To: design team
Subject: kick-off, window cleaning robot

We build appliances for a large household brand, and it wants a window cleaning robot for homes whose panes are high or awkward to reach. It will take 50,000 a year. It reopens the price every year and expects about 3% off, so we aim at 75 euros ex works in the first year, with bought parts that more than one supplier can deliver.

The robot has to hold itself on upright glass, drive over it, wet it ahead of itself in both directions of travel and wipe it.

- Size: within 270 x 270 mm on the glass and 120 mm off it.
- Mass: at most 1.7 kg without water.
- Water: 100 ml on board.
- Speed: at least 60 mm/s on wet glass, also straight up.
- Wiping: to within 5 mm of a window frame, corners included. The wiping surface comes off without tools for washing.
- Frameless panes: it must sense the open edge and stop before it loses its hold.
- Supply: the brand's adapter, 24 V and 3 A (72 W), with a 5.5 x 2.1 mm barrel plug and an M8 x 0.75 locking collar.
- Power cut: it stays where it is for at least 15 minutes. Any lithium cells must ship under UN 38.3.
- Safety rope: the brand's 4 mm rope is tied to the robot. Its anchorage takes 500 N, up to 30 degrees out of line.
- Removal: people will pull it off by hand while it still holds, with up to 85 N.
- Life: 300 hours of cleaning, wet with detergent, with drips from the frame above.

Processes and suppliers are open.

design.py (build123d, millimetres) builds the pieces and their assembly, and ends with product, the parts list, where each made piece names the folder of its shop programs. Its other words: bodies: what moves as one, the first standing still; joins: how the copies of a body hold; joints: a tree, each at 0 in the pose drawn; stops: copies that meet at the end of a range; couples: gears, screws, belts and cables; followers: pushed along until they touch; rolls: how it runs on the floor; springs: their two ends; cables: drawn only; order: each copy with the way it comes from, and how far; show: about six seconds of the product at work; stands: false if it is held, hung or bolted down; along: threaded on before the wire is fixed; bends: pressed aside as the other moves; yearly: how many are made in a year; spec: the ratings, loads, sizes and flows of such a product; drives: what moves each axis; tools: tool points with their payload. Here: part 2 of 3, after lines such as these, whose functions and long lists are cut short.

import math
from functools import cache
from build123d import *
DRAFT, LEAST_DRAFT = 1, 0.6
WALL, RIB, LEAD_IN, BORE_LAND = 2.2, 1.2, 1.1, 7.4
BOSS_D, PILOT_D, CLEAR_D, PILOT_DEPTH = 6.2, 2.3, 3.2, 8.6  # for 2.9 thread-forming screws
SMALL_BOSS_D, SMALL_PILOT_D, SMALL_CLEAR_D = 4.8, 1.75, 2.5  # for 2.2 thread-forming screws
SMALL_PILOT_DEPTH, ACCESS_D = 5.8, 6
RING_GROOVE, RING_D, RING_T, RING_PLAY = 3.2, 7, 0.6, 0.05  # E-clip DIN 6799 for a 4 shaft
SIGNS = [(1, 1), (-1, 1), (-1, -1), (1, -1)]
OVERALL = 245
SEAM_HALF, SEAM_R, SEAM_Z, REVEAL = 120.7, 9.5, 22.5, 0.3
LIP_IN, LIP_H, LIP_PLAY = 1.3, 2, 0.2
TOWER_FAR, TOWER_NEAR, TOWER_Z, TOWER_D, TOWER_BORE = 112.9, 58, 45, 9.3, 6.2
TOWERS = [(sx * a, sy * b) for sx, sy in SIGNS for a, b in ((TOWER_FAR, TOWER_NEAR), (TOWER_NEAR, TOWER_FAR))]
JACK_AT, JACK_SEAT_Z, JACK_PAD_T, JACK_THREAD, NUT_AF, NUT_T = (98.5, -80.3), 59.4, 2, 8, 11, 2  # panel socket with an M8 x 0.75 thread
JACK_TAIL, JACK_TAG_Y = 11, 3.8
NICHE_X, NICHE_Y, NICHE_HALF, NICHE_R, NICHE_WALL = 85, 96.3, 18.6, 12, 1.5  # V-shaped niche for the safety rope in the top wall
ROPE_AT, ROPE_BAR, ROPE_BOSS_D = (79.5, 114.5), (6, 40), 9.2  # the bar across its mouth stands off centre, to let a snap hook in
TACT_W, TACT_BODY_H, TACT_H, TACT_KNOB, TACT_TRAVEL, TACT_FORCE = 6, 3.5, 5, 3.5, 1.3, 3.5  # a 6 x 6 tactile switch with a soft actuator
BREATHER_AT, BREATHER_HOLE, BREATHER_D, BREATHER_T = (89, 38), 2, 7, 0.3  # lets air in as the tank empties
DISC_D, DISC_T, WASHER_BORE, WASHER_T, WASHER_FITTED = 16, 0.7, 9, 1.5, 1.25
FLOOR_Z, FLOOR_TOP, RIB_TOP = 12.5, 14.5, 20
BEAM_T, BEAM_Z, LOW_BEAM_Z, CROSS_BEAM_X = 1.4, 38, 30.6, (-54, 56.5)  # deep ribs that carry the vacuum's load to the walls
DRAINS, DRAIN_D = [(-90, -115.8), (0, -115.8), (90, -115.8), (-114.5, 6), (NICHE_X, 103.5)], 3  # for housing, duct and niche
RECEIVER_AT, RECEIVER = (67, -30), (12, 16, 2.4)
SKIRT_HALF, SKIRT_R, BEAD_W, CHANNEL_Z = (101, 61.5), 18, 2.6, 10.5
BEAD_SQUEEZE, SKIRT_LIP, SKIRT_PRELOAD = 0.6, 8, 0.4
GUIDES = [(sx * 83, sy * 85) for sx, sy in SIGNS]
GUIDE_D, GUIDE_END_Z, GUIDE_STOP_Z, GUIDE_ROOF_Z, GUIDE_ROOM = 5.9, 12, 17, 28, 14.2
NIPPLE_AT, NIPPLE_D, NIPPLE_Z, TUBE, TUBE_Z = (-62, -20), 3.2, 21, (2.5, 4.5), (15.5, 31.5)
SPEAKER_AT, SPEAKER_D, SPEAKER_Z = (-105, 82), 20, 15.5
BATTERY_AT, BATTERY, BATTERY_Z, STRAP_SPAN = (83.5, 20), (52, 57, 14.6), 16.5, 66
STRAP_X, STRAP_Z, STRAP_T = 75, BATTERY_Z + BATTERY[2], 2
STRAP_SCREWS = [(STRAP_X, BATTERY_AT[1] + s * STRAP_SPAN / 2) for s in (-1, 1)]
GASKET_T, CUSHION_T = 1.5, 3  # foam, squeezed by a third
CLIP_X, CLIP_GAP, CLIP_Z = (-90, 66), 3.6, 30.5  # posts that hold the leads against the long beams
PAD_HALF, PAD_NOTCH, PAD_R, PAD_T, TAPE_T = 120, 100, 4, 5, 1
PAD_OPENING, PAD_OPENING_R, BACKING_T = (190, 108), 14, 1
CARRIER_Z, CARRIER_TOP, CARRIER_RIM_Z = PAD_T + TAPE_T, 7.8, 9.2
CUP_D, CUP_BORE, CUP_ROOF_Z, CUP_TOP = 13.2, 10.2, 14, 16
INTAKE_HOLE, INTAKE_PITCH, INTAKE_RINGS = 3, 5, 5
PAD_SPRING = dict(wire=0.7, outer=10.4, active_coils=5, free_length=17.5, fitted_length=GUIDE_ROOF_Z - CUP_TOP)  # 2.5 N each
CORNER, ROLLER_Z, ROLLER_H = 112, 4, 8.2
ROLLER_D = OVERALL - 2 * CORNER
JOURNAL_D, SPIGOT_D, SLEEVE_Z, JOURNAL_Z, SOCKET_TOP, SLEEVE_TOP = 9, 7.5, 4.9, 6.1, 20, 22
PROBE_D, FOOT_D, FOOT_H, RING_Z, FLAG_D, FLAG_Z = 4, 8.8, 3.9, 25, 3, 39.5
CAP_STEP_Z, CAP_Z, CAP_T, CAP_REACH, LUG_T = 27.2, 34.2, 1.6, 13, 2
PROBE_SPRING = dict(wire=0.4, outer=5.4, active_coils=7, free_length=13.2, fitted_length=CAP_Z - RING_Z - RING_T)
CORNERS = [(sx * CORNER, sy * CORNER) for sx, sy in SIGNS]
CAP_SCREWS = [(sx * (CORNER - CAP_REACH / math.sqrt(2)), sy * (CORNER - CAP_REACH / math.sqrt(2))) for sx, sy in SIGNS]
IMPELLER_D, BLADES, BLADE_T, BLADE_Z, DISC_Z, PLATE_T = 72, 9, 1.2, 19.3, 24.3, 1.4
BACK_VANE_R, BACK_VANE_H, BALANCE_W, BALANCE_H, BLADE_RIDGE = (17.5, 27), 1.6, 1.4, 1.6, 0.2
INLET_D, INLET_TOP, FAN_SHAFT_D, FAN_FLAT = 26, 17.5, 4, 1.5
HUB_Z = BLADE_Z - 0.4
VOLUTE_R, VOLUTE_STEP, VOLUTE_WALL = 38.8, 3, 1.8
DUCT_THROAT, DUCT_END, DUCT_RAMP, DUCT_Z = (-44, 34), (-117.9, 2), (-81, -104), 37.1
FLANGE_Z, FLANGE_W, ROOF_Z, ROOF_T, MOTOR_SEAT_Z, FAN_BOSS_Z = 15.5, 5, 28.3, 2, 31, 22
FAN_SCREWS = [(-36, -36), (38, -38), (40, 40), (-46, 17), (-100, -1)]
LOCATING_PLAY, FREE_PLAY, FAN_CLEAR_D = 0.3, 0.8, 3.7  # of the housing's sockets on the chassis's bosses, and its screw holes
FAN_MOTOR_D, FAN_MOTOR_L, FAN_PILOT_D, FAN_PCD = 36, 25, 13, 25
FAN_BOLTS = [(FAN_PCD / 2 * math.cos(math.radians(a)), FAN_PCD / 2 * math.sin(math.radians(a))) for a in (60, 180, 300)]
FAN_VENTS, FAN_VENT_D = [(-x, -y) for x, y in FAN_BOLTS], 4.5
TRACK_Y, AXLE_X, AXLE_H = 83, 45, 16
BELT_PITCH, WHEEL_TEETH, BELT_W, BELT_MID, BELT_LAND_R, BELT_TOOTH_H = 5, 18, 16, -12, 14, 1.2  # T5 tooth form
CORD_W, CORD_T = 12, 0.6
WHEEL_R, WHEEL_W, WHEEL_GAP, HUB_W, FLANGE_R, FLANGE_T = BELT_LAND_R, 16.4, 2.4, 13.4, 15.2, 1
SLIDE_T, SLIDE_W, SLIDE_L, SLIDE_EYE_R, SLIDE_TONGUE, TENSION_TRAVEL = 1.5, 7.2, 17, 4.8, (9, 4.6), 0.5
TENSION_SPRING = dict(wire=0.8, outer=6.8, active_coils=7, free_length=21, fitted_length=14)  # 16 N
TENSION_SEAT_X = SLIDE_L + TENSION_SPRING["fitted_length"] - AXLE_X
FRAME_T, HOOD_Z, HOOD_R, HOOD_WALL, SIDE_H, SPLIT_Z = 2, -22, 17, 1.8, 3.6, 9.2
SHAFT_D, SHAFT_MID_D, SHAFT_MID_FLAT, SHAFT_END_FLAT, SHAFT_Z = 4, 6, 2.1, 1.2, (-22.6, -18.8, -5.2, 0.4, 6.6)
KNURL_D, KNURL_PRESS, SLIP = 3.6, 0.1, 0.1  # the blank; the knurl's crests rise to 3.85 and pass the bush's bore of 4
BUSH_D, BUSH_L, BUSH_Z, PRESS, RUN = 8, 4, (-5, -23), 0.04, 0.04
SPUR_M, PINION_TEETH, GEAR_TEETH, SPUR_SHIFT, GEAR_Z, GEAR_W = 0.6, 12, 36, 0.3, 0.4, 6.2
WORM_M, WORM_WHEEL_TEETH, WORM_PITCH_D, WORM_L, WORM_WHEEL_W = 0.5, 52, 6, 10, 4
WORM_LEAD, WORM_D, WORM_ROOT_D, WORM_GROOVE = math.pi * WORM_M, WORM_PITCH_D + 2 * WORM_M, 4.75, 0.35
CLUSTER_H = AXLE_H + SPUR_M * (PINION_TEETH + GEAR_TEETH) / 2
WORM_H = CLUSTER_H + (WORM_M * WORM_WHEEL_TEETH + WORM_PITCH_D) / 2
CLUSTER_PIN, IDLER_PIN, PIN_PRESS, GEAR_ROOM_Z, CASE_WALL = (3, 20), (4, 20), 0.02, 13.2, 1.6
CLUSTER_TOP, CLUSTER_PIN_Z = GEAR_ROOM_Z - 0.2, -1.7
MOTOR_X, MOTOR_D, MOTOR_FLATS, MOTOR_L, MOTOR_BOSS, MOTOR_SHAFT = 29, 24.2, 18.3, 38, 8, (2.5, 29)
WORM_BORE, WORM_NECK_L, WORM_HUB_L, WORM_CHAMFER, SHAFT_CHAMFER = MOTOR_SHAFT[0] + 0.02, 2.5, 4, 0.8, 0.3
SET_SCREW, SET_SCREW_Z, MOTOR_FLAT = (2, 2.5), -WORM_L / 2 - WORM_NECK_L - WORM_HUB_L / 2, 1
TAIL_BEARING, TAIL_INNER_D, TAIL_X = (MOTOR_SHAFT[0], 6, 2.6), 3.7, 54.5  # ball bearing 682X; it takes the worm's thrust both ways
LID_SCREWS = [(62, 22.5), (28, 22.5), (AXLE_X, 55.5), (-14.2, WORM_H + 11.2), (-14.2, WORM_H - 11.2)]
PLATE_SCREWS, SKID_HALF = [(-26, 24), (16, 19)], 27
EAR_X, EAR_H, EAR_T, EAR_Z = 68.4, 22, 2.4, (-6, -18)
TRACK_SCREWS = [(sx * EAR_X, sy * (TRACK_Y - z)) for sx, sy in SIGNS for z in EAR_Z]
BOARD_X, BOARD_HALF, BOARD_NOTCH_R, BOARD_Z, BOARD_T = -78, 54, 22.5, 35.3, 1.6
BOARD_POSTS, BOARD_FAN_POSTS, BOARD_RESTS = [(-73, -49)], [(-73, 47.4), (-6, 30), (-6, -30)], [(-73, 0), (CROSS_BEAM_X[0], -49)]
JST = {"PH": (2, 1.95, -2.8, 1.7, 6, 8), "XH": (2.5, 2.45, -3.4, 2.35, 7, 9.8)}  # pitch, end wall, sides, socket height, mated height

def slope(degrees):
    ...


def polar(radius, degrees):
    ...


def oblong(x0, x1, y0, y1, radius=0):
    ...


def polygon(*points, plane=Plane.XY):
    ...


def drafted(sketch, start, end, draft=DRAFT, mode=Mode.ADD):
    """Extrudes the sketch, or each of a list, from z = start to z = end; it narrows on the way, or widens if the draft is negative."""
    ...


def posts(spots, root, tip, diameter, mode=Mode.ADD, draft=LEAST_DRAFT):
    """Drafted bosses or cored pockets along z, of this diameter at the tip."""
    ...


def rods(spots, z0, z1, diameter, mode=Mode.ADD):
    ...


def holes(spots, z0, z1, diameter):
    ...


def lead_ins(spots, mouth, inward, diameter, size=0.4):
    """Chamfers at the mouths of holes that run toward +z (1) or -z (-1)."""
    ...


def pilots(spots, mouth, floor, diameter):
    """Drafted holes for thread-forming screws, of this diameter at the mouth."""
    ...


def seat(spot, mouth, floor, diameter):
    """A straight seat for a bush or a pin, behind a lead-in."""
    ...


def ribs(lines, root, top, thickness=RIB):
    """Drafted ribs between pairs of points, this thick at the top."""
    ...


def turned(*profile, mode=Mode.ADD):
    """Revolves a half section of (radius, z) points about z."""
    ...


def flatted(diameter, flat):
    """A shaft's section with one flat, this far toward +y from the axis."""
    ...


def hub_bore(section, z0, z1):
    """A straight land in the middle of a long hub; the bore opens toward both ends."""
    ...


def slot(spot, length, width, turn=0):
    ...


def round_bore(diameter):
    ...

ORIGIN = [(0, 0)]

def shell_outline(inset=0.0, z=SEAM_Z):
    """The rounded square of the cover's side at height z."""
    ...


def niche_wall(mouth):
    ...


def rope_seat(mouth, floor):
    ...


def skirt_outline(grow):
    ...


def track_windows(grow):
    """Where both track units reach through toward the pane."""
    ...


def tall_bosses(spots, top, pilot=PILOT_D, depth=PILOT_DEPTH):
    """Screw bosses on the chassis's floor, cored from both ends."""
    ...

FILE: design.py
def make_chassis():
    bx, by = BATTERY_AT
    with BuildPart() as tray:
        drafted(shell_outline(LIP_IN + 1), SEAM_Z + LIP_H, FLOOR_TOP, LEAST_DRAFT)
        fillet(tray.edges().group_by(Axis.Z)[0], 0.8)
    with BuildPart() as chassis:
        drafted(shell_outline(), SEAM_Z, FLOOR_Z)
        fillet(chassis.edges().group_by(Axis.Z)[0], 0.6)
        drafted(shell_outline(LIP_IN), SEAM_Z, SEAM_Z + LIP_H)
        add(tray.part, mode=Mode.SUBTRACT)
        # channel for the skirt's bead
        drafted(skirt_outline(BEAD_W / 2 + RIB).cut(skirt_outline(BEAD_W / 2)), FLOOR_Z, CHANNEL_Z, 0)
        drafted(skirt_outline(-BEAD_W / 2).cut(skirt_outline(-BEAD_W / 2 - RIB)), FLOOR_Z, CHANNEL_Z, 0)
        # deep beams round the fan carry the vacuum's load to the side walls; lower ribs stiffen the floor between them
        left, right = CROSS_BEAM_X
        ribs([((right, -TOWER_NEAR), (right, TOWER_NEAR)), *[((-TOWER_FAR, s * TOWER_NEAR), (TOWER_FAR, s * TOWER_NEAR)) for s in (1, -1)]], FLOOR_TOP, BEAM_Z, BEAM_T)
        ribs([((x, -TOWER_NEAR), (x, end)) for x, end in ((left, 8), (BOARD_POSTS[0][0], 12))], FLOOR_TOP, LOW_BEAM_Z, BEAM_T)
        ribs([((x, math.copysign(TOWER_NEAR, y)), (x, y)) for x, y in GUIDES], FLOOR_TOP, RIB_TOP)
        ribs([((x, y), (x, math.copysign(SEAM_HALF - 1.5, y)) if abs(y) > abs(x) else (math.copysign(SEAM_HALF - 1.5, x), y)) for x, y in TOWERS], FLOOR_TOP, SEAM_Z - 0.5, 3.5)
        ribs([(screw, (x * 1.045, y * 1.045)) for screw, (x, y) in zip(CAP_SCREWS, CORNERS)], FLOOR_TOP, SOCKET_TOP - 0.5, 2)
        ribs([[(x, s * (TOWER_NEAR + BEAM_T / 2 + CLIP_GAP + step)) for step in (0, 3)] for x in CLIP_X for s in (1, -1)], FLOOR_TOP, CLIP_Z, 1.4)
        # the rope's niche, walled off from the inside, and the lower seat of its bar
        drafted(niche_wall(SEAM_HALF - WALL - 1), TOWER_Z - 0.2, FLOOR_TOP, -LEAST_DRAFT)
        ribs([[(NICHE_X + s * (NICHE_HALF + NICHE_WALL / 2), SEAM_HALF - y) for y in (4.5, 1.6)] for s in (1, -1)], FLOOR_TOP, SEAM_Z + LIP_H - 0.3, 2.3)
        ribs([((TOWER_NEAR + TOWER_BORE / 2 + 1, TOWER_FAR + 1), (NICHE_X - NICHE_HALF - 0.5, TOWER_FAR + 1.8))], FLOOR_TOP, TOWER_Z - 0.5, 1.6)
        posts([ROPE_AT], FLOOR_TOP, SEAM_Z + LIP_H - 0.3, ROPE_BOSS_D)
        rope_seat(SEAM_Z + LIP_H - 0.3, FLOOR_TOP)
        holes(DRAINS, FLOOR_Z, FLOOR_TOP, DRAIN_D)
        # ribs that locate the receiver
        ribs([[(RECEIVER_AT[0] + s * (RECEIVER[0] / 2 + RIB / 2 + 0.2), RECEIVER_AT[1] + y) for y in (-5, 5)] for s in (1, -1)], FLOOR_TOP, FLOOR_TOP + 2)
        # battery cradle
        w, l = BATTERY[0] / 2 + 0.3, BATTERY[1] / 2 + 0.3
        cradle = oblong(bx - w - RIB, bx + w + RIB, by - l - RIB, by + l + RIB, 2).cut(oblong(bx - w, bx + w, by - l, by + l, 0.8))
        drafted(cradle, SEAM_Z + 1, FLOOR_TOP, -LEAST_DRAFT)
        # towers for the cover's screws
        posts(TOWERS, FLOOR_TOP, TOWER_Z, TOWER_D)
        posts(TOWERS, FLOOR_Z, TOWER_Z - 2, TOWER_BORE, Mode.SUBTRACT)
        holes(TOWERS, TOWER_Z - 2, TOWER_Z, CLEAR_D)
        # spring pockets with the carrier's guide posts
        posts(GUIDES, FLOOR_TOP, GUIDE_ROOF_Z + 2, GUIDE_ROOM + 3.2)
        posts(GUIDES, FLOOR_Z, GUIDE_ROOF_Z, GUIDE_ROOM, Mode.SUBTRACT)
        posts(GUIDES, GUIDE_ROOF_Z, GUIDE_STOP_Z, GUIDE_D + 1.7)
        posts(GUIDES, GUIDE_STOP_Z, GUIDE_END_Z, GUIDE_D)
        pilots(GUIDES, GUIDE_END_Z, GUIDE_END_Z + PILOT_DEPTH + 0.7, PILOT_D)
        posts(GUIDES, GUIDE_ROOF_Z + 2, GUIDE_END_Z + PILOT_DEPTH + 2.2, 4, Mode.SUBTRACT)
        # corner sockets
        posts(CORNERS, FLOOR_TOP, SOCKET_TOP, SPIGOT_D + 2.7)
        posts(CORNERS, FLOOR_Z, SOCKET_TOP, SPIGOT_D + 0.15, Mode.SUBTRACT)
        lead_ins(CORNERS, FLOOR_Z, 1, SPIGOT_D + 0.3, 0.3)
        # screw bosses
        tall_bosses(CAP_SCREWS, CAP_Z)
        tall_bosses(BOARD_POSTS, BOARD_Z, SMALL_PILOT_D, SMALL_PILOT_DEPTH)
        tall_bosses(STRAP_SCREWS, STRAP_Z)
        ribs([((STRAP_X, STRAP_SCREWS[1][1] + 2.4), (STRAP_X, TOWER_NEAR))], FLOOR_TOP, STRAP_Z - 0.3, 1.6)
        posts(BOARD_RESTS, FLOOR_TOP, BOARD_Z, 3.2)
        posts(FAN_SCREWS, FLOOR_TOP, FAN_BOSS_Z, BOSS_D)
        posts(TRACK_SCREWS, FLOOR_TOP, EAR_H, BOSS_D)
        pilots(FAN_SCREWS, FAN_BOSS_Z, FLOOR_Z + 1.2, PILOT_D)
        pilots(TRACK_SCREWS, EAR_H, FLOOR_Z + 1.2, PILOT_D)
        drafted(track_windows(0.5), FLOOR_Z, FLOOR_TOP, 0, Mode.SUBTRACT)
        # fan inlet with its bell mouth, and the pressure tap
        posts(ORIGIN, FLOOR_TOP, INLET_TOP, INLET_D + 2.8)
        posts(ORIGIN, FLOOR_Z, INLET_TOP, INLET_D, Mode.SUBTRACT)
        posts(ORIGIN, FLOOR_Z, FLOOR_Z + 1.2, INLET_D, Mode.SUBTRACT, 45)
        posts([NIPPLE_AT], FLOOR_TOP, NIPPLE_Z, NIPPLE_D)
        pilots([NIPPLE_AT], FLOOR_Z, NIPPLE_Z, 1.4)
        # speaker seat and its grille
        posts([SPEAKER_AT], FLOOR_TOP, SPEAKER_Z + 1.5, SPEAKER_D + 2.6)
        holes([SPEAKER_AT], SPEAKER_Z, SPEAKER_Z + 1.5, SPEAKER_D + 0.3)
        holes([SPEAKER_AT], FLOOR_TOP, SPEAKER_Z, SPEAKER_D - 3.2)
        holes([tuple(Vector(SPEAKER_AT) + Vector(p))[:2] for p in [(0, 0), *(polar(5.6, a) for a in range(0, 360, 45))]], FLOOR_Z, FLOOR_TOP, 2.8)
    return chassis.part


def make_battery_strap():
    half = STRAP_SPAN / 2
    with BuildPart() as strap:
        drafted(oblong(-7, 7, -half - 3.6, half + 3.6, 3), 0, STRAP_T)
        ribs([((x, -half), (x, half)) for x in (-5.4, 5.4)], STRAP_T, STRAP_T + 2.5)
        holes([(0, -half), (0, half)], 0, STRAP_T, CLEAR_D)
    return strap.part


def make_battery_cushion():
    with BuildPart() as cushion:
        extrude(oblong(-20, 20, -25, 25, 3), CUSHION_T)
    return cushion.part


# ================================================================ Pad, carrier and skirt
def pad_outline(inset=0.0):
    """A square with a notch round each corner roller."""
    far, near = PAD_HALF - inset, PAD_NOTCH - inset
    with BuildSketch() as outline:
        Rectangle(2 * far, 2 * near)
        Rectangle(2 * near, 2 * far)
        fillet(outline.vertices().filter_by(lambda v: abs(abs(v.X) - abs(v.Y)) > 1), PAD_R - inset)
        fillet(outline.vertices().filter_by(lambda v: abs(abs(v.X) - abs(v.Y)) < 1), 2 * PAD_R + inset)
    return outline.sketch


def pad_layer(inset, thickness):
    w, h = PAD_OPENING
    with BuildPart() as layer:
        with BuildSketch():
            add(pad_outline(inset))
            add(track_windows(1.5 + inset), mode=Mode.SUBTRACT)
            RectangleRounded(w + 2 * inset, h + 2 * inset, PAD_OPENING_R + inset, mode=Mode.SUBTRACT)
        extrude(amount=thickness)
    return layer.part


def make_pad():
    return pad_layer(0, PAD_T - BACKING_T)


def make_pad_backing():
    """Loop fabric, sewn to the pad all round; it clings to the hook layer and peels off with the pad for washing."""
    return pad_layer(0, BACKING_T)


def make_hook_layer():
    """Open over the screws of carrier and cover."""
    with BuildPart() as layer:
        add(pad_layer(1, TAPE_T))
        holes(GUIDES, 0, TAPE_T, CUP_BORE)
        with BuildSketch():
            for x, y in TOWERS:
                with Locations((x, y) if abs(x) > abs(y) else (x, y - math.copysign(ACCESS_D / 2, y))):
                    Circle(ACCESS_D / 2) if abs(x) > abs(y) else SlotCenterToCenter(ACCESS_D, ACCESS_D, rotation=90)
        extrude(amount=TAPE_T, mode=Mode.SUBTRACT)
    return layer.part


def make_carrier():
    x, y = SKIRT_HALF[0] - 6, SKIRT_HALF[1] - 6
    with BuildPart() as carrier:
        drafted(pad_outline(), CARRIER_Z, CARRIER_RIM_Z)
        drafted(pad_outline(1.5), CARRIER_RIM_Z, CARRIER_TOP, DRAFT, Mode.SUBTRACT)
        drafted(track_windows(2.3), CARRIER_TOP, CARRIER_RIM_Z, 0)
        drafted(track_windows(1), CARRIER_Z, CARRIER_RIM_Z, -DRAFT, Mode.SUBTRACT)
        ribs([((a, -y + 4), (a, y - 4)) for a in (-80, -40, 40, 80)] + [((-x + 4, b), (x - 4, b)) for b in (-36, 36)], CARRIER_TOP, CARRIER_RIM_Z)
        posts(GUIDES, CARRIER_TOP, CUP_TOP, CUP_D)
        posts(GUIDES, CARRIER_Z, CUP_ROOF_Z, CUP_BORE, Mode.SUBTRACT)
        holes(GUIDES, CUP_ROOF_Z, CUP_TOP, GUIDE_D + 0.6)
        holes(TOWERS, CARRIER_Z, CARRIER_TOP, ACCESS_D)  # the cover's screws are reached from here
        intake = [polar(ring * INTAKE_PITCH, 60 * k / ring) for ring in range(1, INTAKE_RINGS + 1) for k in range(6 * ring)]
        holes(ORIGIN + intake, CARRIER_Z, CARRIER_TOP, INTAKE_HOLE)
    return carrier.part


def make_skirt():
    """A bead that is squeezed in the chassis's channel, and a long thin lip that the vacuum keeps on the carrier over its whole stroke."""
    bead, root_z, tip_z = (BEAD_W + BEAD_SQUEEZE) / 2, CHANNEL_Z - 0.2, CARRIER_TOP - SKIRT_PRELOAD
    section = [(-bead, FLOOR_Z - 0.7), (0.7 - bead, FLOOR_Z), (bead - 0.7, FLOOR_Z), (bead, FLOOR_Z - 0.7), (bead, root_z),
               (SKIRT_LIP, tip_z + 0.5), (SKIRT_LIP, tip_z), (SKIRT_LIP - 0.8, tip_z), (-bead, root_z - 0.2)]
    path = skirt_outline(0).wire()
    with BuildPart() as skirt:
        sweep(polygon(*[(SKIRT_HALF[0] + r, z) for r, z in section], plane=Plane.XZ), path)
    return skirt.part


def coil(sizes):
    with BuildPart() as spring:
        rods(ORIGIN, 0, sizes["fitted_length"], sizes["outer"])
        holes(ORIGIN, 0, sizes["fitted_length"], sizes["outer"] - 2 * sizes["wire"])
    return spring.part


def make_pad_spring():
    return coil(PAD_SPRING)


def make_probe_spring():
    return coil(PROBE_SPRING)


def make_tension_spring():
    return coil(TENSION_SPRING)


# ================================================================ Corner units, each about its own axis, with +x toward the corner
def make_corner_roller():
    r, bore, top = ROLLER_D / 2, JOURNAL_D / 2 + 0.12, ROLLER_Z + ROLLER_H
    with BuildPart() as roller:
        turned((bore + 0.08, JOURNAL_Z + 0.15), (bore, top), (r - 0.4, top), (r - 0.1, top - 0.3), (r, ROLLER_Z), (r - 1.5, ROLLER_Z), (r - 1.7, top - 1.6),
               (bore + 1.65, top - 1.6), (bore + 1.55, JOURNAL_Z + 0.15))
    return roller.part


def sleeve_core():
    """The sleeve's bore, and the slits that leave four snap fingers."""
    with BuildPart() as core:
        posts(ORIGIN, SLEEVE_TOP, SLEEVE_Z, PROBE_D + 0.25)
        for turn in (45, 135):
            drafted(Rot(0, 0, turn) * oblong(-JOURNAL_D / 2, JOURNAL_D / 2, -0.6, 0.6), FLOOR_Z + 1.5, SLEEVE_TOP, -DRAFT)
    return core.part


def make_corner_sleeve():
    r, catch = SPIGOT_D / 2, SOCKET_TOP + 0.2
    with BuildPart() as sleeve:
        turned((0, SLEEVE_Z), (JOURNAL_D / 2 + 2, SLEEVE_Z), (JOURNAL_D / 2 + 2, JOURNAL_Z), (JOURNAL_D / 2, JOURNAL_Z), (JOURNAL_D / 2, FLOOR_Z), (r, FLOOR_Z),
               (r, catch), (r + 0.45, catch), (r + 0.45, catch + 0.4), (r - 0.2, SLEEVE_TOP), (0, SLEEVE_TOP))
        add(sleeve_core(), mode=Mode.SUBTRACT)
    return sleeve.part


def make_edge_probe():
    """The foot's cone is higher than the drop, so that it rides back up over the pane's edge; the flag leaves the beam at half the drop."""
    r, groove, top = PROBE_D / 2, RING_GROOVE / 2, RING_Z + RING_T
    with BuildPart() as probe:
        turned((0, 0), (0.9, 0), (FOOT_D / 2, FOOT_H - 0.5), (FOOT_D / 2, FOOT_H), (r, FOOT_H), (r, RING_Z - RING_PLAY), (groove, RING_Z - RING_PLAY), (groove, top), (r, top),
               (r, top + 1.4), (FLAG_D / 2, top + 2.4), (FLAG_D / 2, FLAG_Z - 0.5), (FLAG_D / 2 - 0.4, FLAG_Z), (0, FLAG_Z))
        fillet(probe.edges().filter_by(GeomType.CIRCLE).sort_by(Axis.Z)[0], 1)
    return probe.part


def make_corner_cap():
    screw, cup_d = [(-CAP_REACH, 0)], 11.2
    with BuildPart() as cap:
        drafted(oblong(-CAP_REACH - 4.8, cup_d / 2, -cup_d / 2, cup_d / 2, cup_d / 2 - 0.05), CAP_Z, CAP_Z + CAP_T)
        posts(ORIGIN, CAP_Z, SOCKET_TOP, cup_d - 0.4)
        posts(ORIGIN, SOCKET_TOP, CAP_STEP_Z, 8.7, Mode.SUBTRACT)
        posts(ORIGIN, CAP_STEP_Z, CAP_Z, PROBE_SPRING["outer"] + 0.6, Mode.SUBTRACT)
        posts(screw, CAP_Z, CAP_Z - 2, BOSS_D + 2.6)
        holes(screw, CAP_Z - 2, CAP_Z, BOSS_D + 0.25)
        holes(screw, CAP_Z, CAP_Z + CAP_T, CLEAR_D)
        holes(ORIGIN, CAP_Z, CAP_Z + CAP_T, FLAG_D + 0.5)
        ribs([((-CAP_REACH + 1, y), (-CAP_REACH + 5, y)) for y in (-4, 4)], CAP_Z + CAP_T, CAP_Z + CAP_T + 1.5)  # they clock the light barrier
    return cap.part


# ================================================================ Fan
def volute(grow):
    """Four quarter circles that widen toward the throat, and from there a duct that widens to the vents in the left wall."""
    d, (throat_x, throat_y), (end_x, end_y) = VOLUTE_STEP / 2, DUCT_THROAT, DUCT_END
    top, flare = d + VOLUTE_R + 3 * VOLUTE_STEP + grow, (throat_y - end_y) / (throat_x - end_x)
    past, lean = 0 if grow else 3, grow * math.hypot(1, flare)
    with BuildSketch() as outline:
        for k, (sx, sy) in enumerate(SIGNS[1:] + SIGNS[:1]):
            r, (cx, cy) = VOLUTE_R + k * VOLUTE_STEP + grow, ((-d, -d), (d, -d), (d, d), (-d, d))[k]
            with BuildSketch(mode=Mode.PRIVATE) as quarter:
                with Locations((cx, cy)):
                    Circle(r)
                with Locations((cx + sx * r / 2, cy + sy * r / 2)):
                    Rectangle(r, r, mode=Mode.INTERSECT)
            add(quarter.sketch)
        Circle(VOLUTE_R / 2)
        add(polygon((-d, throat_y - grow), (-d, top), (end_x - past, top), (end_x - past, end_y - lean - past * flare), (throat_x + (lean - grow) / flare, throat_y - grow)))
        if not grow:
            fillet(outline.vertices().sort_by_distance((throat_x / 2, throat_y, 0))[0], 1)  # the tongue
    return outline.sketch


def fan_flange():
    tower_x, tower_y, clear = -TOWER_FAR, TOWER_NEAR, TOWER_D / 2 + 0.9
    with BuildSketch() as flange:
        add(volute(FLANGE_W))
        with Locations(*FAN_SCREWS):
            Circle(6.8)
        add(oblong(tower_x - 2 * clear, tower_x + clear, tower_y - clear, tower_y + clear, 3), mode=Mode.SUBTRACT)
    return flange.sketch


def volute_body(grow, start, roof):
    """Flat under the main board, and rising beyond it to the height of the vents; roof: how far its top lies over the air's way."""
    (low_x, high_x), low, high = DUCT_RAMP, ROOF_Z + roof, DUCT_Z + roof
    with BuildPart() as body:
        drafted(volute(grow), start, high)
        extrude(polygon((SEAM_HALF, low), (SEAM_HALF, high + 1), (high_x, high + 1), (high_x, high), (low_x, low), plane=Plane.XZ), SEAM_HALF, both=True, mode=Mode.SUBTRACT)
    return body.part


def volute_core():
    return volute_body(0, FLANGE_Z, 0)


def make_fan_housing():
    """The duct keeps the damp exhaust, and what drips in at the vents, away from the electrics. A round socket and a slot across the inlet place the housing; the other sockets are free."""
    pilot, across = FAN_SCREWS[0], FAN_SCREWS[2]
    with BuildPart() as housing:
        drafted(fan_flange(), FLANGE_Z, FLANGE_Z + VOLUTE_WALL, 0)
        add(volute_body(VOLUTE_WALL, FLANGE_Z + VOLUTE_WALL, ROOF_T))
        posts(ORIGIN, ROOF_Z + ROOF_T, MOTOR_SEAT_Z, FAN_MOTOR_D + 3)
        posts(FAN_SCREWS, FLANGE_Z + VOLUTE_WALL, FAN_BOSS_Z + 1.8, BOSS_D + 3.4)
        posts(BOARD_FAN_POSTS, ROOF_Z + ROOF_T, BOARD_Z, BOSS_D)
        add(volute_core(), mode=Mode.SUBTRACT)
        posts(ORIGIN, ROOF_Z, MOTOR_SEAT_Z - ROOF_T, FAN_MOTOR_D - 2, Mode.SUBTRACT)
        posts([pilot], FLANGE_Z, FAN_BOSS_Z, BOSS_D + LOCATING_PLAY, Mode.SUBTRACT)
        drafted(slot(across, BOSS_D + FREE_PLAY, BOSS_D + LOCATING_PLAY, 45), FAN_BOSS_Z, FLANGE_Z, -LEAST_DRAFT, Mode.SUBTRACT)
        posts([spot for spot in FAN_SCREWS if spot not in (pilot, across)], FLANGE_Z, FAN_BOSS_Z, BOSS_D + FREE_PLAY, Mode.SUBTRACT)
        holes(FAN_SCREWS, FAN_BOSS_Z, FAN_BOSS_Z + 1.8, FAN_CLEAR_D)
        pilots(BOARD_FAN_POSTS, BOARD_Z, BOARD_Z - SMALL_PILOT_DEPTH, SMALL_PILOT_D)
        holes(ORIGIN, MOTOR_SEAT_Z - ROOF_T, MOTOR_SEAT_Z, FAN_PILOT_D + 0.1)
        lead_ins(ORIGIN, MOTOR_SEAT_Z, -1, FAN_PILOT_D + 0.1)
        holes(FAN_BOLTS, MOTOR_SEAT_Z - ROOF_T, MOTOR_SEAT_Z, CLEAR_D + 0.2)
        holes(FAN_VENTS, MOTOR_SEAT_Z - ROOF_T, MOTOR_SEAT_Z, FAN_VENT_D)  # the motor's cooling air
    return housing.part


def make_fan_gasket():
    with BuildPart() as gasket:
        with BuildSketch():
            add(fan_flange())
            add(volute(0), mode=Mode.SUBTRACT)
            with Locations(*FAN_SCREWS):
                Circle(BOSS_D / 2 + 0.3, mode=Mode.SUBTRACT)
        extrude(amount=GASKET_T)
    return gasket.part


def blades(thickness):
    """Swept back for a fan that turns anticlockwise."""
    with BuildSketch() as blade:
        with BuildLine(mode=Mode.PRIVATE) as middle:
            ThreePointArc(polar(INLET_D / 2 + 3.2, 0), polar(25, -30), polar(IMPELLER_D / 2 - 1.8, -52))
        SlotArc(middle.edge(), thickness)
    with BuildSketch() as ring:
        with PolarLocations(0, BLADES):
            add(blade.sketch)
    return ring.sketch


def make_impeller():
    """The vanes on its back draw cooling air through the motor."""
    with BuildPart() as impeller:
        posts(ORIGIN, DISC_Z, DISC_Z + PLATE_T, IMPELLER_D)
        drafted(blades(BLADE_T), HUB_Z + BLADE_RIDGE, DISC_Z, -LEAST_DRAFT)
        drafted(blades(BLADE_T / 2), HUB_Z + BLADE_RIDGE, HUB_Z, 45)  # energy directors
        turned((0, HUB_Z), (3.6, HUB_Z), (3.9, DISC_Z - 1.5), (5.4, DISC_Z), (0, DISC_Z))
        posts(ORIGIN, DISC_Z + PLATE_T, ROOF_Z, 7.6)
        ribs([[polar(r, 360 * k / BLADES) for r in BACK_VANE_R] for k in range(BLADES)], DISC_Z + PLATE_T, DISC_Z + PLATE_T + BACK_VANE_H, 1)
        drafted(flatted(FAN_SHAFT_D - PRESS, FAN_FLAT), HUB_Z, ROOF_Z, 0, Mode.SUBTRACT)
    return impeller.part


def make_impeller_shroud():
    """Its neck runs round the chassis's inlet; grooves centre the blades' tips for the weld. The rim is the land that is trimmed in balancing."""
    neck, under, rim = INLET_D / 2 + 2, BLADE_Z - PLATE_T - 0.1, IMPELLER_D / 2
    with BuildPart() as shroud:
        turned((neck, FLOOR_TOP + 0.8), (neck + 1.3, FLOOR_TOP + 0.8), (neck + 1.4, under), (rim - BALANCE_W - 0.15, under), (rim - BALANCE_W - 0.1, under - BALANCE_H),
               (rim - 0.1, under - BALANCE_H), (rim, BLADE_Z), (neck + 0.1, BLADE_Z))
        drafted(blades(BLADE_T), HUB_Z, BLADE_Z, 0, Mode.SUBTRACT)
    return shroud.part


# ================================================================ Track unit
SPROCKET_AT, IDLER_AT, CLUSTER_AT = (AXLE_X, AXLE_H), (-AXLE_X, AXLE_H), (AXLE_X, CLUSTER_H)


def well_outline(radius, bottom):
    """Round over both wheels, and straight down toward the pane."""
    with BuildSketch() as outline:
        with Locations((0, AXLE_H)):
            SlotCenterToCenter(2 * AXLE_X, 2 * radius)
        add(oblong(-AXLE_X - radius, AXLE_X + radius, -AXLE_H, AXLE_H))
        add(oblong(-2 * AXLE_X, 2 * AXLE_X, -2 * AXLE_H, bottom), mode=Mode.SUBTRACT)
    return outline.sketch


def gear_room(grow, output=True):
    with BuildSketch() as outline:
        with Locations(CLUSTER_AT):
            Circle(14.1 + grow)
        add(oblong(MOTOR_X + 2 - grow, TAIL_X - 1 + grow, WORM_H - 9 - grow, WORM_H + 4.4 + grow))
        if output:
            with Locations(SPROCKET_AT):
                Circle(11.8 + grow)
    return outline.sketch


def motor_room(grow):
    half = MOTOR_D / 2 + 0.15 + grow
    return oblong(MOTOR_X - MOTOR_L - 0.25 - grow, MOTOR_X + 0.25 + grow, WORM_H - half, WORM_H + half)


def tail_block():
    return oblong(TAIL_X - 1, TAIL_X + TAIL_BEARING[2] + 1.2, WORM_H - 4.6, WORM_H + 4.6)


def case_outline():
    """The gear case where frame and lid meet."""
    with BuildSketch() as outline:
        add([gear_room(CASE_WALL), motor_room(CASE_WALL + 0.3), tail_block()])
        for (x, y), toward in zip(LID_SCREWS, (CLUSTER_AT, CLUSTER_AT, CLUSTER_AT, (0, LID_SCREWS[3][1]), (0, LID_SCREWS[4][1]))):
            with Locations(Pos(x, y) * Rot(0, 0, math.degrees(math.atan2(toward[1] - y, toward[0] - x))) * Pos(2, 0)):
                SlotCenterToCenter(4, SMALL_BOSS_D)
    return outline.sketch


def motor_seats():
    """Half-round seats on the case's split: the motor's two bosses, and the tail bearing between its shoulders."""
    with BuildPart() as seats:
        for x0, x1, diameter in ((MOTOR_X - MOTOR_L - 2.6, MOTOR_X + 2.6, MOTOR_BOSS + 0.1), (TAIL_X, TAIL_X + TAIL_BEARING[2] + 0.05, TAIL_BEARING[1]),
                                 (TAIL_X - 2, TAIL_X + TAIL_BEARING[2] + 2, TAIL_INNER_D + 0.9)):
            with Locations(((x0 + x1) / 2, WORM_H, SPLIT_Z)):
                Cylinder(diameter / 2, x1 - x0, rotation=(0, 90, 0))
    return seats.part


def ear_pins(side, reach):
    """Side cores that spot-face the ears from above (1) or below (-1); the upper ones also form the screw holes."""
    face = EAR_H + EAR_T if side > 0 else EAR_H
    with BuildPart() as pins:
        with Locations(*[Pos(s * EAR_X, face, z) * Rot(-90 * side, 0, 0) for s in (1, -1) for z in EAR_Z]):
            Cone(BOSS_D / 2 + 0.2, BOSS_D / 2 + 0.2 + reach * slope(LEAST_DRAFT), reach, align=(Align.CENTER, Align.CENTER, Align.MIN))
            if side > 0:
                Cylinder(CLEAR_D / 2, EAR_T, align=(Align.CENTER, Align.CENTER, Align.MAX))
    return pins.part


def idler_slot(mouth, floor):
    """The idler's pin slides in it along the belt."""
    section = slot(IDLER_AT, IDLER_PIN[0] + 2 * TENSION_TRAVEL, IDLER_PIN[0] + SLIP)
    drafted(section, mouth, floor, 0, Mode.SUBTRACT)
    drafted(section, mouth + math.copysign(LEAD_IN, floor - mouth), mouth, -15, Mode.SUBTRACT)


def make_track_frame():
    reach = EAR_X + 4.6
    with BuildPart() as frame:
        # gear case
        drafted(case_outline(), SPLIT_Z, -FRAME_T, -LEAST_DRAFT)
        drafted(well_outline(HOOD_R + HOOD_WALL, SIDE_H), -FRAME_T, 0, 0)
        drafted(gear_room(0), SPLIT_Z, 0, LEAST_DRAFT, Mode.SUBTRACT)
        drafted(motor_room(0), SPLIT_Z, 0, LEAST_DRAFT, Mode.SUBTRACT)
        add(motor_seats(), mode=Mode.SUBTRACT)
        pilots(LID_SCREWS, SPLIT_Z, 0, SMALL_PILOT_D)
        drafted(oblong(TAIL_X + 0.6, TAIL_X + 2.4, WORM_H - 2.6, WORM_H + 2.6), -FRAME_T, SPLIT_Z - 4.8, LEAST_DRAFT, Mode.SUBTRACT)  # cores the tail bearing's block
        # hood over the belt, with an ear at each end
        drafted(well_outline(HOOD_R + HOOD_WALL, SIDE_H), -FRAME_T, HOOD_Z, LEAST_DRAFT)
        drafted(oblong(-reach, reach, EAR_H - 0.3, EAR_H + EAR_T + 0.3), -FRAME_T, HOOD_Z, LEAST_DRAFT)
        drafted(well_outline(HOOD_R, 0), -FRAME_T, HOOD_Z, -LEAST_DRAFT, Mode.SUBTRACT)
        add([ear_pins(1, EAR_T), ear_pins(-1, EAR_T)], mode=Mode.SUBTRACT)
        # skid behind the belt's lower run, and the posts of the side plate
        ribs([((-SKID_HALF, SIDE_H + 0.95), (SKID_HALF, SIDE_H + 0.95))], -FRAME_T, HOOD_Z + 1.5, 1.5)
        ribs([((x, SIDE_H + 1), (x, y)) for x, y in PLATE_SCREWS[1:]], -FRAME_T, HOOD_Z + 1.5)
        posts(PLATE_SCREWS, -FRAME_T, HOOD_Z, BOSS_D)
        pilots(PLATE_SCREWS, HOOD_Z, HOOD_Z + PILOT_DEPTH, PILOT_D)
        posts(PLATE_SCREWS, 0, HOOD_Z + PILOT_DEPTH + 1.5, 3.2, Mode.SUBTRACT)
        # pocket of the tension spring
        back, side = TENSION_SEAT_X + RIB / 2 + 0.1, TENSION_SPRING["outer"] / 2 + RIB / 2 + 0.3
        ribs([((back, SIDE_H + 1), (back, AXLE_H + side + 2)), *[((back - 7, AXLE_H + s * side), (back, AXLE_H + s * side)) for s in (1, -1)]], -FRAME_T, HOOD_Z + 1.5)
        ribs([((back - 6, AXLE_H), (back, AXLE_H))], -FRAME_T, BELT_MID + TENSION_SPRING["outer"] / 2 + 0.2)
        # bearing seats
        posts([SPROCKET_AT], -FRAME_T, BUSH_Z[0], BUSH_D + 3.6)
        posts([IDLER_AT], -FRAME_T, BUSH_Z[0], IDLER_PIN[0] + 5)
        seat(SPROCKET_AT, BUSH_Z[0], BUSH_Z[0] + BUSH_L, BUSH_D - PRESS)
        holes([SPROCKET_AT], -FRAME_T, 0, SHAFT_D + 1)
        idler_slot(BUSH_Z[0], BELT_MID + IDLER_PIN[1] / 2 + SLIP)
        posts([CLUSTER_AT], -FRAME_T, CLUSTER_PIN_Z - 0.8, CLUSTER_PIN[0] + 3.4)
        holes([CLUSTER_AT], CLUSTER_PIN_Z, 0, CLUSTER_PIN[0] - PIN_PRESS)
        lead_ins([CLUSTER_AT], 0, -1, CLUSTER_PIN[0], 0.3)
    return frame.part


def make_gearbox_lid():
    motor_top = SPLIT_Z + MOTOR_FLATS / 2 + 0.2
    pin_top = CLUSTER_PIN_Z + CLUSTER_PIN[1]
    with BuildPart() as lid:
        drafted(case_outline(), SPLIT_Z, SPLIT_Z + CASE_WALL, 0)
        drafted(gear_room(CASE_WALL - 0.1, output=False), SPLIT_Z + CASE_WALL, GEAR_ROOM_Z + CASE_WALL)
        drafted(motor_room(CASE_WALL + 0.2), SPLIT_Z + CASE_WALL, motor_top + CASE_WALL, LEAST_DRAFT)
        drafted(tail_block(), SPLIT_Z + CASE_WALL, GEAR_ROOM_Z + 0.8)
        posts([CLUSTER_AT], GEAR_ROOM_Z + CASE_WALL, pin_top + 1.4, CLUSTER_PIN[0] + 3.4)
        drafted(gear_room(0, output=False), SPLIT_Z, GEAR_ROOM_Z, DRAFT, Mode.SUBTRACT)
        drafted(motor_room(0), SPLIT_Z, motor_top, LEAST_DRAFT, Mode.SUBTRACT)
        drafted(oblong(MOTOR_X - MOTOR_L + 7, MOTOR_X - 7, WORM_H - 5, WORM_H + 5, 3), motor_top, motor_top + CASE_WALL, 0, Mode.SUBTRACT)  # cooling window
        add(motor_seats(), mode=Mode.SUBTRACT)
        seat(CLUSTER_AT, GEAR_ROOM_Z, pin_top + 0.1, CLUSTER_PIN[0] - PIN_PRESS)
        holes(LID_SCREWS, SPLIT_Z, SPLIT_Z + CASE_WALL, SMALL_CLEAR_D)
    return lid.part


def make_track_plate():
    hub = BUSH_Z[1] + BUSH_L
    with BuildPart() as plate:
        drafted(well_outline(HOOD_R + HOOD_WALL - 0.2, SIDE_H + 0.2), HOOD_Z, HOOD_Z - WALL)
        posts([SPROCKET_AT], HOOD_Z, hub, BUSH_D + 3.6)
        posts([IDLER_AT], HOOD_Z, hub, IDLER_PIN[0] + 5)
        ribs([((TENSION_SEAT_X - 6, AXLE_H), (TENSION_SEAT_X - 0.5, AXLE_H))], HOOD_Z, BELT_MID - TENSION_SPRING["outer"] / 2 - 0.2)  # shuts the spring's pocket
        seat(SPROCKET_AT, hub, BUSH_Z[1], BUSH_D - PRESS)
        idler_slot(hub, BELT_MID - IDLER_PIN[1] / 2 - SLIP)
        holes(PLATE_SCREWS, HOOD_Z - WALL, HOOD_Z, CLEAR_D)
    return plate.part


def involute_gear(module, teeth, shift=0.0, thinning=0.05, turn=0.0):
    """Teeth of 20 degrees pressure angle, the first on the x axis if turn is 0."""
    pressure, pitch = math.radians(20), module * teeth / 2
    base, tip, root = pitch * math.cos(pressure), pitch + module * (0.95 + shift), pitch - module * (1.25 - shift)
    start = max(base, root)

    def half(radius):
        angle = math.acos(min(1, base / radius))
        return math.degrees((module * (math.pi / 2 + 2 * shift * math.tan(pressure)) - thinning) / (2 * pitch) + math.tan(pressure) - pressure - math.tan(angle) + angle)

    flank, step, edges = (start, (2 * start + tip) / 3, tip), 360 / teeth, []
    for k in range(teeth):
        a = turn + k * step
        rise, fall = [polar(r, a - half(r)) for r in flank], [polar(r, a + half(r)) for r in flank[::-1]]
        floor = [fall[-1], *([polar(root, a + half(start)), polar(root, a + step - half(start))] if start > root else []), polar(start, a + step - half(start))]
        edges += [Edge.make_three_point_arc(*rise), Edge.make_line(rise[-1], fall[0]), Edge.make_three_point_arc(*fall), *map(Edge.make_line, floor, floor[1:])]
    return Sketch([Face(Wire(edges))])


def make_cluster_gear():
    """Pinion and worm wheel in one; the wheel's teeth lean right-handed at the worm's lead angle."""
    wheel_z = SPLIT_Z - WORM_WHEEL_W / 2
    twist = math.degrees(WORM_WHEEL_W * (WORM_M / WORM_PITCH_D) / (WORM_M * WORM_WHEEL_TEETH / 2))
    teeth = Pos(0, 0, wheel_z) * involute_gear(WORM_M, WORM_WHEEL_TEETH, thinning=0.06, turn=-twist / 2).face()
    with BuildPart() as cluster:
        drafted(involute_gear(SPUR_M, PINION_TEETH, SPUR_SHIFT, 0.03), GEAR_Z, wheel_z, 0)
        add(Solid.extrude_linear_with_rotation(teeth, (0, 0, wheel_z), (0, 0, WORM_WHEEL_W), twist))
        posts(ORIGIN, wheel_z + WORM_WHEEL_W, wheel_z + 2, 20, Mode.SUBTRACT, 3)
        posts(ORIGIN, wheel_z + 2, CLUSTER_TOP, CLUSTER_PIN[0] + 3.6)
        hub_bore(round_bore(CLUSTER_PIN[0] + 0.15), GEAR_Z, CLUSTER_TOP)
    return cluster.part


def make_output_gear():
    with BuildPart() as gear:
        drafted(involute_gear(SPUR_M, GEAR_TEETH, -SPUR_SHIFT, 0.08, 180 / GEAR_TEETH), 0, GEAR_W, 0)
        for face, web in ((0, GEAR_W / 2 - 1.1), (GEAR_W, GEAR_W / 2 + 1.1)):
            turned((4, face), (8, face), (7.9, web), (4.1, web), mode=Mode.SUBTRACT)
        drafted(flatted(KNURL_D - KNURL_PRESS, SHAFT_END_FLAT), 0, GEAR_W, 0, Mode.SUBTRACT)
        drafted(flatted(KNURL_D - KNURL_PRESS, SHAFT_END_FLAT), 0.4, 0, -30, Mode.SUBTRACT)
    return gear.part

def make_worm():
    """One right-hand start, about the middle of the thread; the hub's set screw bears on the flat of the motor's shaft."""
    root, tip, half = WORM_ROOT_D / 2, WORM_D / 2, WORM_L / 2
    neck, end = -half - WORM_NECK_L, -half - WORM_NECK_L - WORM_HUB_L
    flank = WORM_GROOVE / 2 + (tip + 0.1 - root) * slope(20)
    groove = polygon((root, -WORM_GROOVE / 2), (tip + 0.1, -flank), (tip + 0.1, flank), (root, WORM_GROOVE / 2), plane=Plane.XZ)
    with BuildPart() as turn:
        sweep(groove, Edge.make_helix(WORM_LEAD, WORM_LEAD, WORM_PITCH_D / 2), is_frenet=True)
    with BuildPart() as worm:
        turned((0, end), (tip, end), (tip, neck), (root - 0.1, neck), (root - 0.1, -half), (tip, -half), (tip, half - WORM_CHAMFER), (tip - WORM_CHAMFER, half), (0, half))
        for k in range(-4, 4):
            add(Pos(0, 0, (k + 0.5) * WORM_LEAD) * turn.part, mode=Mode.SUBTRACT, clean=False)
        holes(ORIGIN, end, half, WORM_BORE)
        with Locations((0, tip / 2, SET_SCREW_Z)):
            Cylinder(SET_SCREW[0] / 2, tip, rotation=(90, 0, 0), mode=Mode.SUBTRACT)
    return worm.part


def make_drive_shaft():
    """The gear's end is knurled and has a flat; the sprocket slips on the flat in the middle."""
    z0, z1, z2, z3, z4 = SHAFT_Z
    r, mid, knurl, c = (SHAFT_D - RUN) / 2, SHAFT_MID_D / 2, KNURL_D / 2, SHAFT_CHAMFER
    with BuildPart() as shaft:
        turned((0, z0), (r - c, z0), (r, z0 + c), (r, z1), (mid, z1), (mid, z2), (r, z2), (r, z3 - c), (knurl, z3), (knurl, z4 - c), (knurl - c, z4), (0, z4))
        drafted(oblong(-mid, mid, SHAFT_MID_FLAT, 2 * mid), z1, z2, 0, Mode.SUBTRACT)
        drafted(oblong(-mid, mid, SHAFT_END_FLAT, 2 * mid), z3, z4, 0, Mode.SUBTRACT)
    return shaft.part


def wheel_half(hub_z, bore):
    """One of a wheel's two like halves, with z = 0 in the belt's middle: T5 teeth without draft, and a flange outside, so that both edges of the belt are guided."""
    gap, half, hub = WHEEL_GAP / 2, WHEEL_W / 2, HUB_W / 2
    with BuildSketch() as teeth:
        Circle(WHEEL_R)
        with PolarLocations(0, WHEEL_TEETH):
            add(polygon((WHEEL_R - 1.5, -0.95), (WHEEL_R + 0.2, -1.65), (WHEEL_R + 0.2, 1.65), (WHEEL_R - 1.5, 0.95)), mode=Mode.SUBTRACT)
    with BuildPart() as wheel:
        drafted(teeth.sketch, half, gap, 0)
        posts(ORIGIN, half, half + FLANGE_T, 2 * FLANGE_R)
        turned((0, half + FLANGE_T), (10.7, half + FLANGE_T), (10.6, 5), (4.9, 5), (4.8, hub), (0, hub), mode=Mode.SUBTRACT)
        turned((0, gap), (10.7, gap), (10.6, 3), (0, 3), mode=Mode.SUBTRACT)
        posts(ORIGIN, 3, hub_z, 9.6)
        drafted(bore, hub_z, hub, 0, Mode.SUBTRACT)
        for mouth, inward in ((hub_z, 0.4), (hub, -0.4)):
            drafted(bore, mouth + inward, mouth, -30, Mode.SUBTRACT)
    return wheel.part


def make_sprocket():
    return wheel_half(0, flatted(SHAFT_MID_D + SLIP, SHAFT_MID_FLAT + SLIP / 2))


def make_idler():
    return wheel_half(SLIDE_T / 2 + 0.15, round_bore(IDLER_PIN[0] + 0.2))


def make_tension_slide():
    """About the idler's pin. It lies between the idler's halves, and the spring on its tongue pushes the pin along the slots."""
    length, width = SLIDE_TONGUE
    with BuildPart() as slide:
        with BuildSketch() as outline:
            Circle(SLIDE_EYE_R)
            add(oblong(0, SLIDE_L, -SLIDE_W / 2, SLIDE_W / 2))
            add(oblong(0, SLIDE_L + length, -width / 2, width / 2))
            fillet(outline.vertices().group_by(Axis.X)[-1], 1.5)
            fillet(outline.vertices().filter_by(lambda v: 0 < v.X < SLIDE_EYE_R), 2)
            fillet(outline.vertices().filter_by(lambda v: abs(v.X - SLIDE_L) < 0.01), 0.3)
        extrude(amount=SLIDE_T)
        holes(ORIGIN, 0, SLIDE_T, IDLER_PIN[0] + SLIP)
    return slide.part


def make_belt_cord():
    with BuildPart() as cord:
        with BuildSketch():
            SlotCenterToCenter(2 * AXLE_X, 2 * (BELT_LAND_R + CORD_T))
            SlotCenterToCenter(2 * AXLE_X, 2 * BELT_LAND_R, mode=Mode.SUBTRACT)
        extrude(amount=CORD_W / 2, both=True)
    return cord.part


def make_track_belt():
    """T5 teeth inside, and a tread with a drain groove behind every tooth."""
    step = 360 / WHEEL_TEETH
    straight = [(k + 0.5) * BELT_PITCH - AXLE_X for k in range(round(2 * AXLE_X / BELT_PITCH))]
    places = [Pos(x, 0) * Rot(0, 0, turn) for x in straight for turn in (90, 270)]
    places += [Rot(0, 0, end) * Pos(AXLE_X, 0) * Rot(0, 0, (k + 0.5) * step - 90) for end in (0, 180) for k in range(WHEEL_TEETH // 2)]
    tip = BELT_LAND_R - BELT_TOOTH_H
    with BuildPart() as belt:
        with BuildSketch():
            SlotCenterToCenter(2 * AXLE_X, 2 * AXLE_H)
            SlotCenterToCenter(2 * AXLE_X, 2 * BELT_LAND_R, mode=Mode.SUBTRACT)
            with Locations(*places):
                add(polygon((tip, -0.88), (tip + 0.9, -1.25), (BELT_LAND_R + 0.2, -1.25), (BELT_LAND_R + 0.2, 1.25), (tip + 0.9, 1.25), (tip, 0.88)))
                add(polygon((AXLE_H - 0.6, -0.45), (AXLE_H + 0.2, -0.65), (AXLE_H + 0.2, 0.65), (AXLE_H - 0.6, 0.45)), mode=Mode.SUBTRACT)
        extrude(amount=BELT_W / 2, both=True)
        add(make_belt_cord(), mode=Mode.SUBTRACT)
    return belt.part


# ================================================================ Main board
def make_main_board():
    with BuildPart() as board:
        with BuildSketch():
            add(oblong(BOARD_X, 0, -BOARD_HALF, BOARD_HALF, 2))
            Circle(BOARD_NOTCH_R, mode=Mode.SUBTRACT)
        extrude(amount=BOARD_T)
        holes(BOARD_POSTS + BOARD_FAN_POSTS, 0, BOARD_T, SMALL_CLEAR_D)
    return board.part


# ================================================================ Bought parts
def screw(diameter, length, head_d, head_h, point):
    with BuildPart() as part:
        turned((0, -length), (diameter / 2 - point, -length), (diameter / 2, -length + 2 * point), (diameter / 2, 0), (head_d / 2, 0), (head_d / 2, 0.5 * head_h),
               (0.32 * head_d, head_h), (0, head_h))
        for turn in (0, 90):
            drafted(Rot(0, 0, turn) * oblong(-0.27 * head_d, 0.27 * head_d, -0.06 * head_d, 0.06 * head_d), 0.4 * head_h, head_h, 0, Mode.SUBTRACT)
    return part.part


def make_screw():
    return screw(2.9, 9.5, 5.5, 2.4, 1.15)


def make_small_screw():
    return screw(2.2, 6.5, 4.2, 1.8, 0.9)


def make_motor_screw():
    return screw(3, 6, 5.6, 2.4, 0.2)


def make_set_screw():
    (diameter, length), point = SET_SCREW, 0.25
    with BuildPart() as part:
        turned((0, -length), (diameter / 2 - point, -length), (diameter / 2, point - length), (diameter / 2, 0), (0, 0))
        with BuildSketch():
            RegularPolygon(0.45, 6, major_radius=False)
        extrude(amount=-1, mode=Mode.SUBTRACT)
    return part.part


def ring(bore, outside, length, edge=0.0):
    with BuildPart() as part:
        rods(ORIGIN, 0, length, outside)
        if edge:
            chamfer(part.edges().filter_by(GeomType.CIRCLE), edge)
        if bore:
            holes(ORIGIN, 0, length, bore)
    return part.part


def make_stop_washer():
    return ring(3.2, 9, 0.8)


def make_retaining_ring():
    """Its mouth opens toward +y."""
    with BuildPart() as clip:
        add(ring(RING_GROOVE, RING_D, RING_T))
        drafted(polygon((-1.35, 0), (1.35, 0), (1.35, 1), (1.7, RING_D / 2), (-1.7, RING_D / 2), (-1.35, 1)), 0, RING_T, 0, Mode.SUBTRACT)
    return clip.part


def make_breather():
    return ring(0, BREATHER_D, BREATHER_T)


def make_axle_bush():
    return ring(SHAFT_D, BUSH_D, BUSH_L, 0.2)


def make_tail_bearing_inner():
    return ring(TAIL_BEARING[0], TAIL_INNER_D, TAIL_BEARING[2])


def make_tail_bearing_outer():
    return ring(TAIL_INNER_D + 0.1, *TAIL_BEARING[1:], 0.15)


def make_rope_eye():
    """The round bar that the safety rope is tied or hooked on; chassis and cover each hold an end."""
    return ring(0, *ROPE_BAR, 0.6)


def make_cluster_pin():
    return ring(0, *CLUSTER_PIN, 0.3)


def make_idler_pin():
    return ring(0, *IDLER_PIN, 0.4)


def make_pressure_tube():
    return ring(*TUBE, TUBE_Z[1] - TUBE_Z[0])


def make_track_motor():
    """Front face on z = 0, flats toward y, the encoder on its tail."""
    with BuildPart() as motor:
        with BuildSketch():
            Circle(MOTOR_D / 2)
            Rectangle(MOTOR_D, MOTOR_FLATS, mode=Mode.INTERSECT)
        extrude(amount=-MOTOR_L)
        chamfer(motor.faces().sort_by(Axis.Z)[-1].edges(), 0.6)
        rods(ORIGIN, -MOTOR_L - 3, 2, MOTOR_BOSS)
        rods(ORIGIN, -MOTOR_L - 4.2, -MOTOR_L - 3, 16)  # encoder board
        rods(ORIGIN, -MOTOR_L - 8, -MOTOR_L - 4.2, 12)  # hood of its magnet
        holes(ORIGIN, -MOTOR_L, 2, MOTOR_SHAFT[0] + 0.1)
    return motor.part


def make_track_motor_shaft():
    with BuildPart() as shaft:
        rods(ORIGIN, -MOTOR_L + 0.1, MOTOR_SHAFT[1], MOTOR_SHAFT[0])
        chamfer(shaft.edges().filter_by(GeomType.CIRCLE), 0.2)
        middle = AXLE_X + SET_SCREW_Z - MOTOR_X
        drafted(oblong(-2, 2, MOTOR_FLAT, 2), middle - 2, middle + 2, 0, Mode.SUBTRACT)
    return shaft.part


def make_fan_motor():
    """Mounting face on z = 0, the shaft toward -z."""
    with BuildPart() as motor:
        rods(ORIGIN, 0, FAN_MOTOR_L, FAN_MOTOR_D)
        chamfer(motor.edges().filter_by(GeomType.CIRCLE), 0.8)
        rods(ORIGIN, -2, FAN_MOTOR_L + 1.2, FAN_PILOT_D)
        holes(FAN_VENTS, 0, FAN_MOTOR_L, FAN_VENT_D)  # vents in both ends, and the air's way between the windings
        holes(FAN_BOLTS, 0, 5, 3)
        holes(ORIGIN, -2, FAN_MOTOR_L + 1.2, FAN_SHAFT_D + 0.1)
    return motor.part


def make_fan_motor_shaft():
    """The impeller sits between the end of the flat and an E-clip."""
    hub = HUB_Z - MOTOR_SEAT_Z
    groove, end = hub - RING_T - RING_PLAY, hub - 2
    with BuildPart() as shaft:
        rods(ORIGIN, end, FAN_MOTOR_L + 1, FAN_SHAFT_D)
        chamfer(shaft.edges().filter_by(GeomType.CIRCLE), 0.3)
        turned((RING_GROOVE / 2, groove), (FAN_SHAFT_D, groove), (FAN_SHAFT_D, hub), (RING_GROOVE / 2, hub), mode=Mode.SUBTRACT)
        drafted(oblong(-2, 2, FAN_FLAT, 3), ROOF_Z - MOTOR_SEAT_Z, end, 0, Mode.SUBTRACT)
    return shaft.part


def make_battery():
    w, l, h = BATTERY
    with BuildPart() as pack:
        Box(w, l, h, align=(Align.CENTER, Align.CENTER, Align.MIN))
        fillet(pack.edges().filter_by(Axis.X), h / 2 - 0.3)
        chamfer(pack.faces().filter_by(Axis.X).edges(), 0.8)
    return pack.part


def make_power_socket():
    """DC barrel socket 5.5 x 2.1, its flange on z = 0; the plug's collar locks on the M8 x 0.75 thread."""
    with BuildPart() as socket:
        turned((3.2, -7), (4.5, -7), (4.5, -1.5), (5.3, -1.5), (5.3, 0), (JACK_THREAD / 2, 0), (JACK_THREAD / 2, 6.2), (3.7, 6.5), (3.2, 6.5))
        drafted(oblong(-1.2, 1.2, -JACK_TAG_Y - 0.25, -JACK_TAG_Y + 0.25), -7, -JACK_TAIL, 0)  # solder tag
    return socket.part


def make_socket_insulator():
    with BuildPart() as insulator:
        turned((1, -8), (3.2, -8), (3.2, 6.3), (2.85, 6.3), (2.85, -2.7), (1, -2.7))
    return insulator.part


def make_socket_pin():
    with BuildPart() as pin:
        rods(ORIGIN, -JACK_TAIL, 5.3, 2)
        fillet(pin.edges().sort_by(Axis.Z)[-1], 0.9)
    return pin.part


def make_socket_nut():
    with BuildPart() as nut:
        with BuildSketch():
            RegularPolygon(NUT_AF / 2, 6, major_radius=False)
            Circle(JACK_THREAD / 2, mode=Mode.SUBTRACT)
        extrude(amount=NUT_T)
        turned((NUT_AF / 2, NUT_T), (NUT_AF, NUT_T), (NUT_AF, 0), mode=Mode.SUBTRACT)
    return nut.part


def make_spray_disc():
    with BuildPart() as disc:
        turned((0, 0), (DISC_D / 2, 0), (DISC_D / 2, DISC_T), (3.8, DISC_T), (3.8, 0.15), (1.8, 0.15), (0, 0.4))
    return disc.part


def make_light_barrier():
    """A fork round the probe's flag, with a screw lug."""
    with BuildPart() as barrier:
        extrude(oblong(-7.5, 2, -5, 5), 4.5)
        extrude(oblong(-3, 3, -2.1, 2.1), 4.5, mode=Mode.SUBTRACT)
        extrude(oblong(-CAP_REACH - 3.2, -7, -3.2, 3.2, 1.5), LUG_T)
        holes([(-CAP_REACH, 0)], 0, LUG_T, CLEAR_D)
    return barrier.part


def make_speaker():
    """The rim's front on z = 0, the magnet toward +z."""
    r = SPEAKER_D / 2
    with BuildPart() as speaker:
        turned((0, 0.9), (3.6, 1.3), (r - 1.6, 0.5), (r - 1.6, 0), (r, 0), (r, 1), (8.1, 1), (7.3, 2.5), (5, 2.5), (5, 4), (0, 4))
    return speaker.part


def make_remote_receiver():
    """A radio module, with its helical aerial toward -y."""
    w, l, h = RECEIVER
    with BuildPart() as receiver:
        extrude(oblong(-w / 2, w / 2, -l / 2, l / 2), h)
        with Locations((0, -l / 2 - 7, h)):
            Cylinder(2.2, 16, rotation=(90, 0, 0))
    return receiver.part


def make_pressure_sensor():
    with BuildPart() as sensor:
        extrude(oblong(-3.5, 3.5, -3.5, 3.5), 3.5)
        rods(ORIGIN, 3.5, 9.5, NIPPLE_D)
        holes(ORIGIN, 2, 9.5, 1.2)
    return sensor.part


def make_tact_switch():
    with BuildPart() as body:
        extrude(oblong(-TACT_W / 2, TACT_W / 2, -TACT_W / 2, TACT_W / 2), TACT_BODY_H)
        for y in (-2.25, 2.25):
            extrude(oblong(-4.5, 4.5, y - 0.35, y + 0.35), 0.3)
        holes(ORIGIN, TACT_BODY_H - 0.9 - TACT_TRAVEL, TACT_BODY_H, TACT_KNOB + 0.2)
    return body.part


def make_tact_plunger():
    with BuildPart() as plunger:
        rods(ORIGIN, TACT_BODY_H - 0.8, TACT_H, TACT_KNOB)
    return plunger.part


def make_connector(series, pins):
    """A JST board socket with its keyed plug in it, about the middle of its row of pins."""
    pitch, end, y0, y1, socket_h, mated_h = JST[series]
    half = (pins - 1) * pitch / 2 + end
    with BuildPart() as connector:
        extrude(oblong(-half, half, y0, y1), socket_h)
        extrude(oblong(-half + 0.5, half - 0.5, y0 + 0.6, y1 - 0.5), mated_h)
        drafted(oblong(-half + 1.6, half - 1.6, y1 - 0.5, y1), socket_h - 3, socket_h, 0, Mode.SUBTRACT)  # the key's slot
    return connector.part


# ================================================================ Assembly
UPRIGHT = Pos(0, 0, OVERALL / 2) * Rot(90, 0, 0)  # on a pane at y = 0, with the lower rollers on the window's sill
TRACKS = [UPRIGHT * Rot(0, 0, turn) * Pos(0, TRACK_Y, 0) * Rot(90, 0, 0) for turn in (0, 180)]
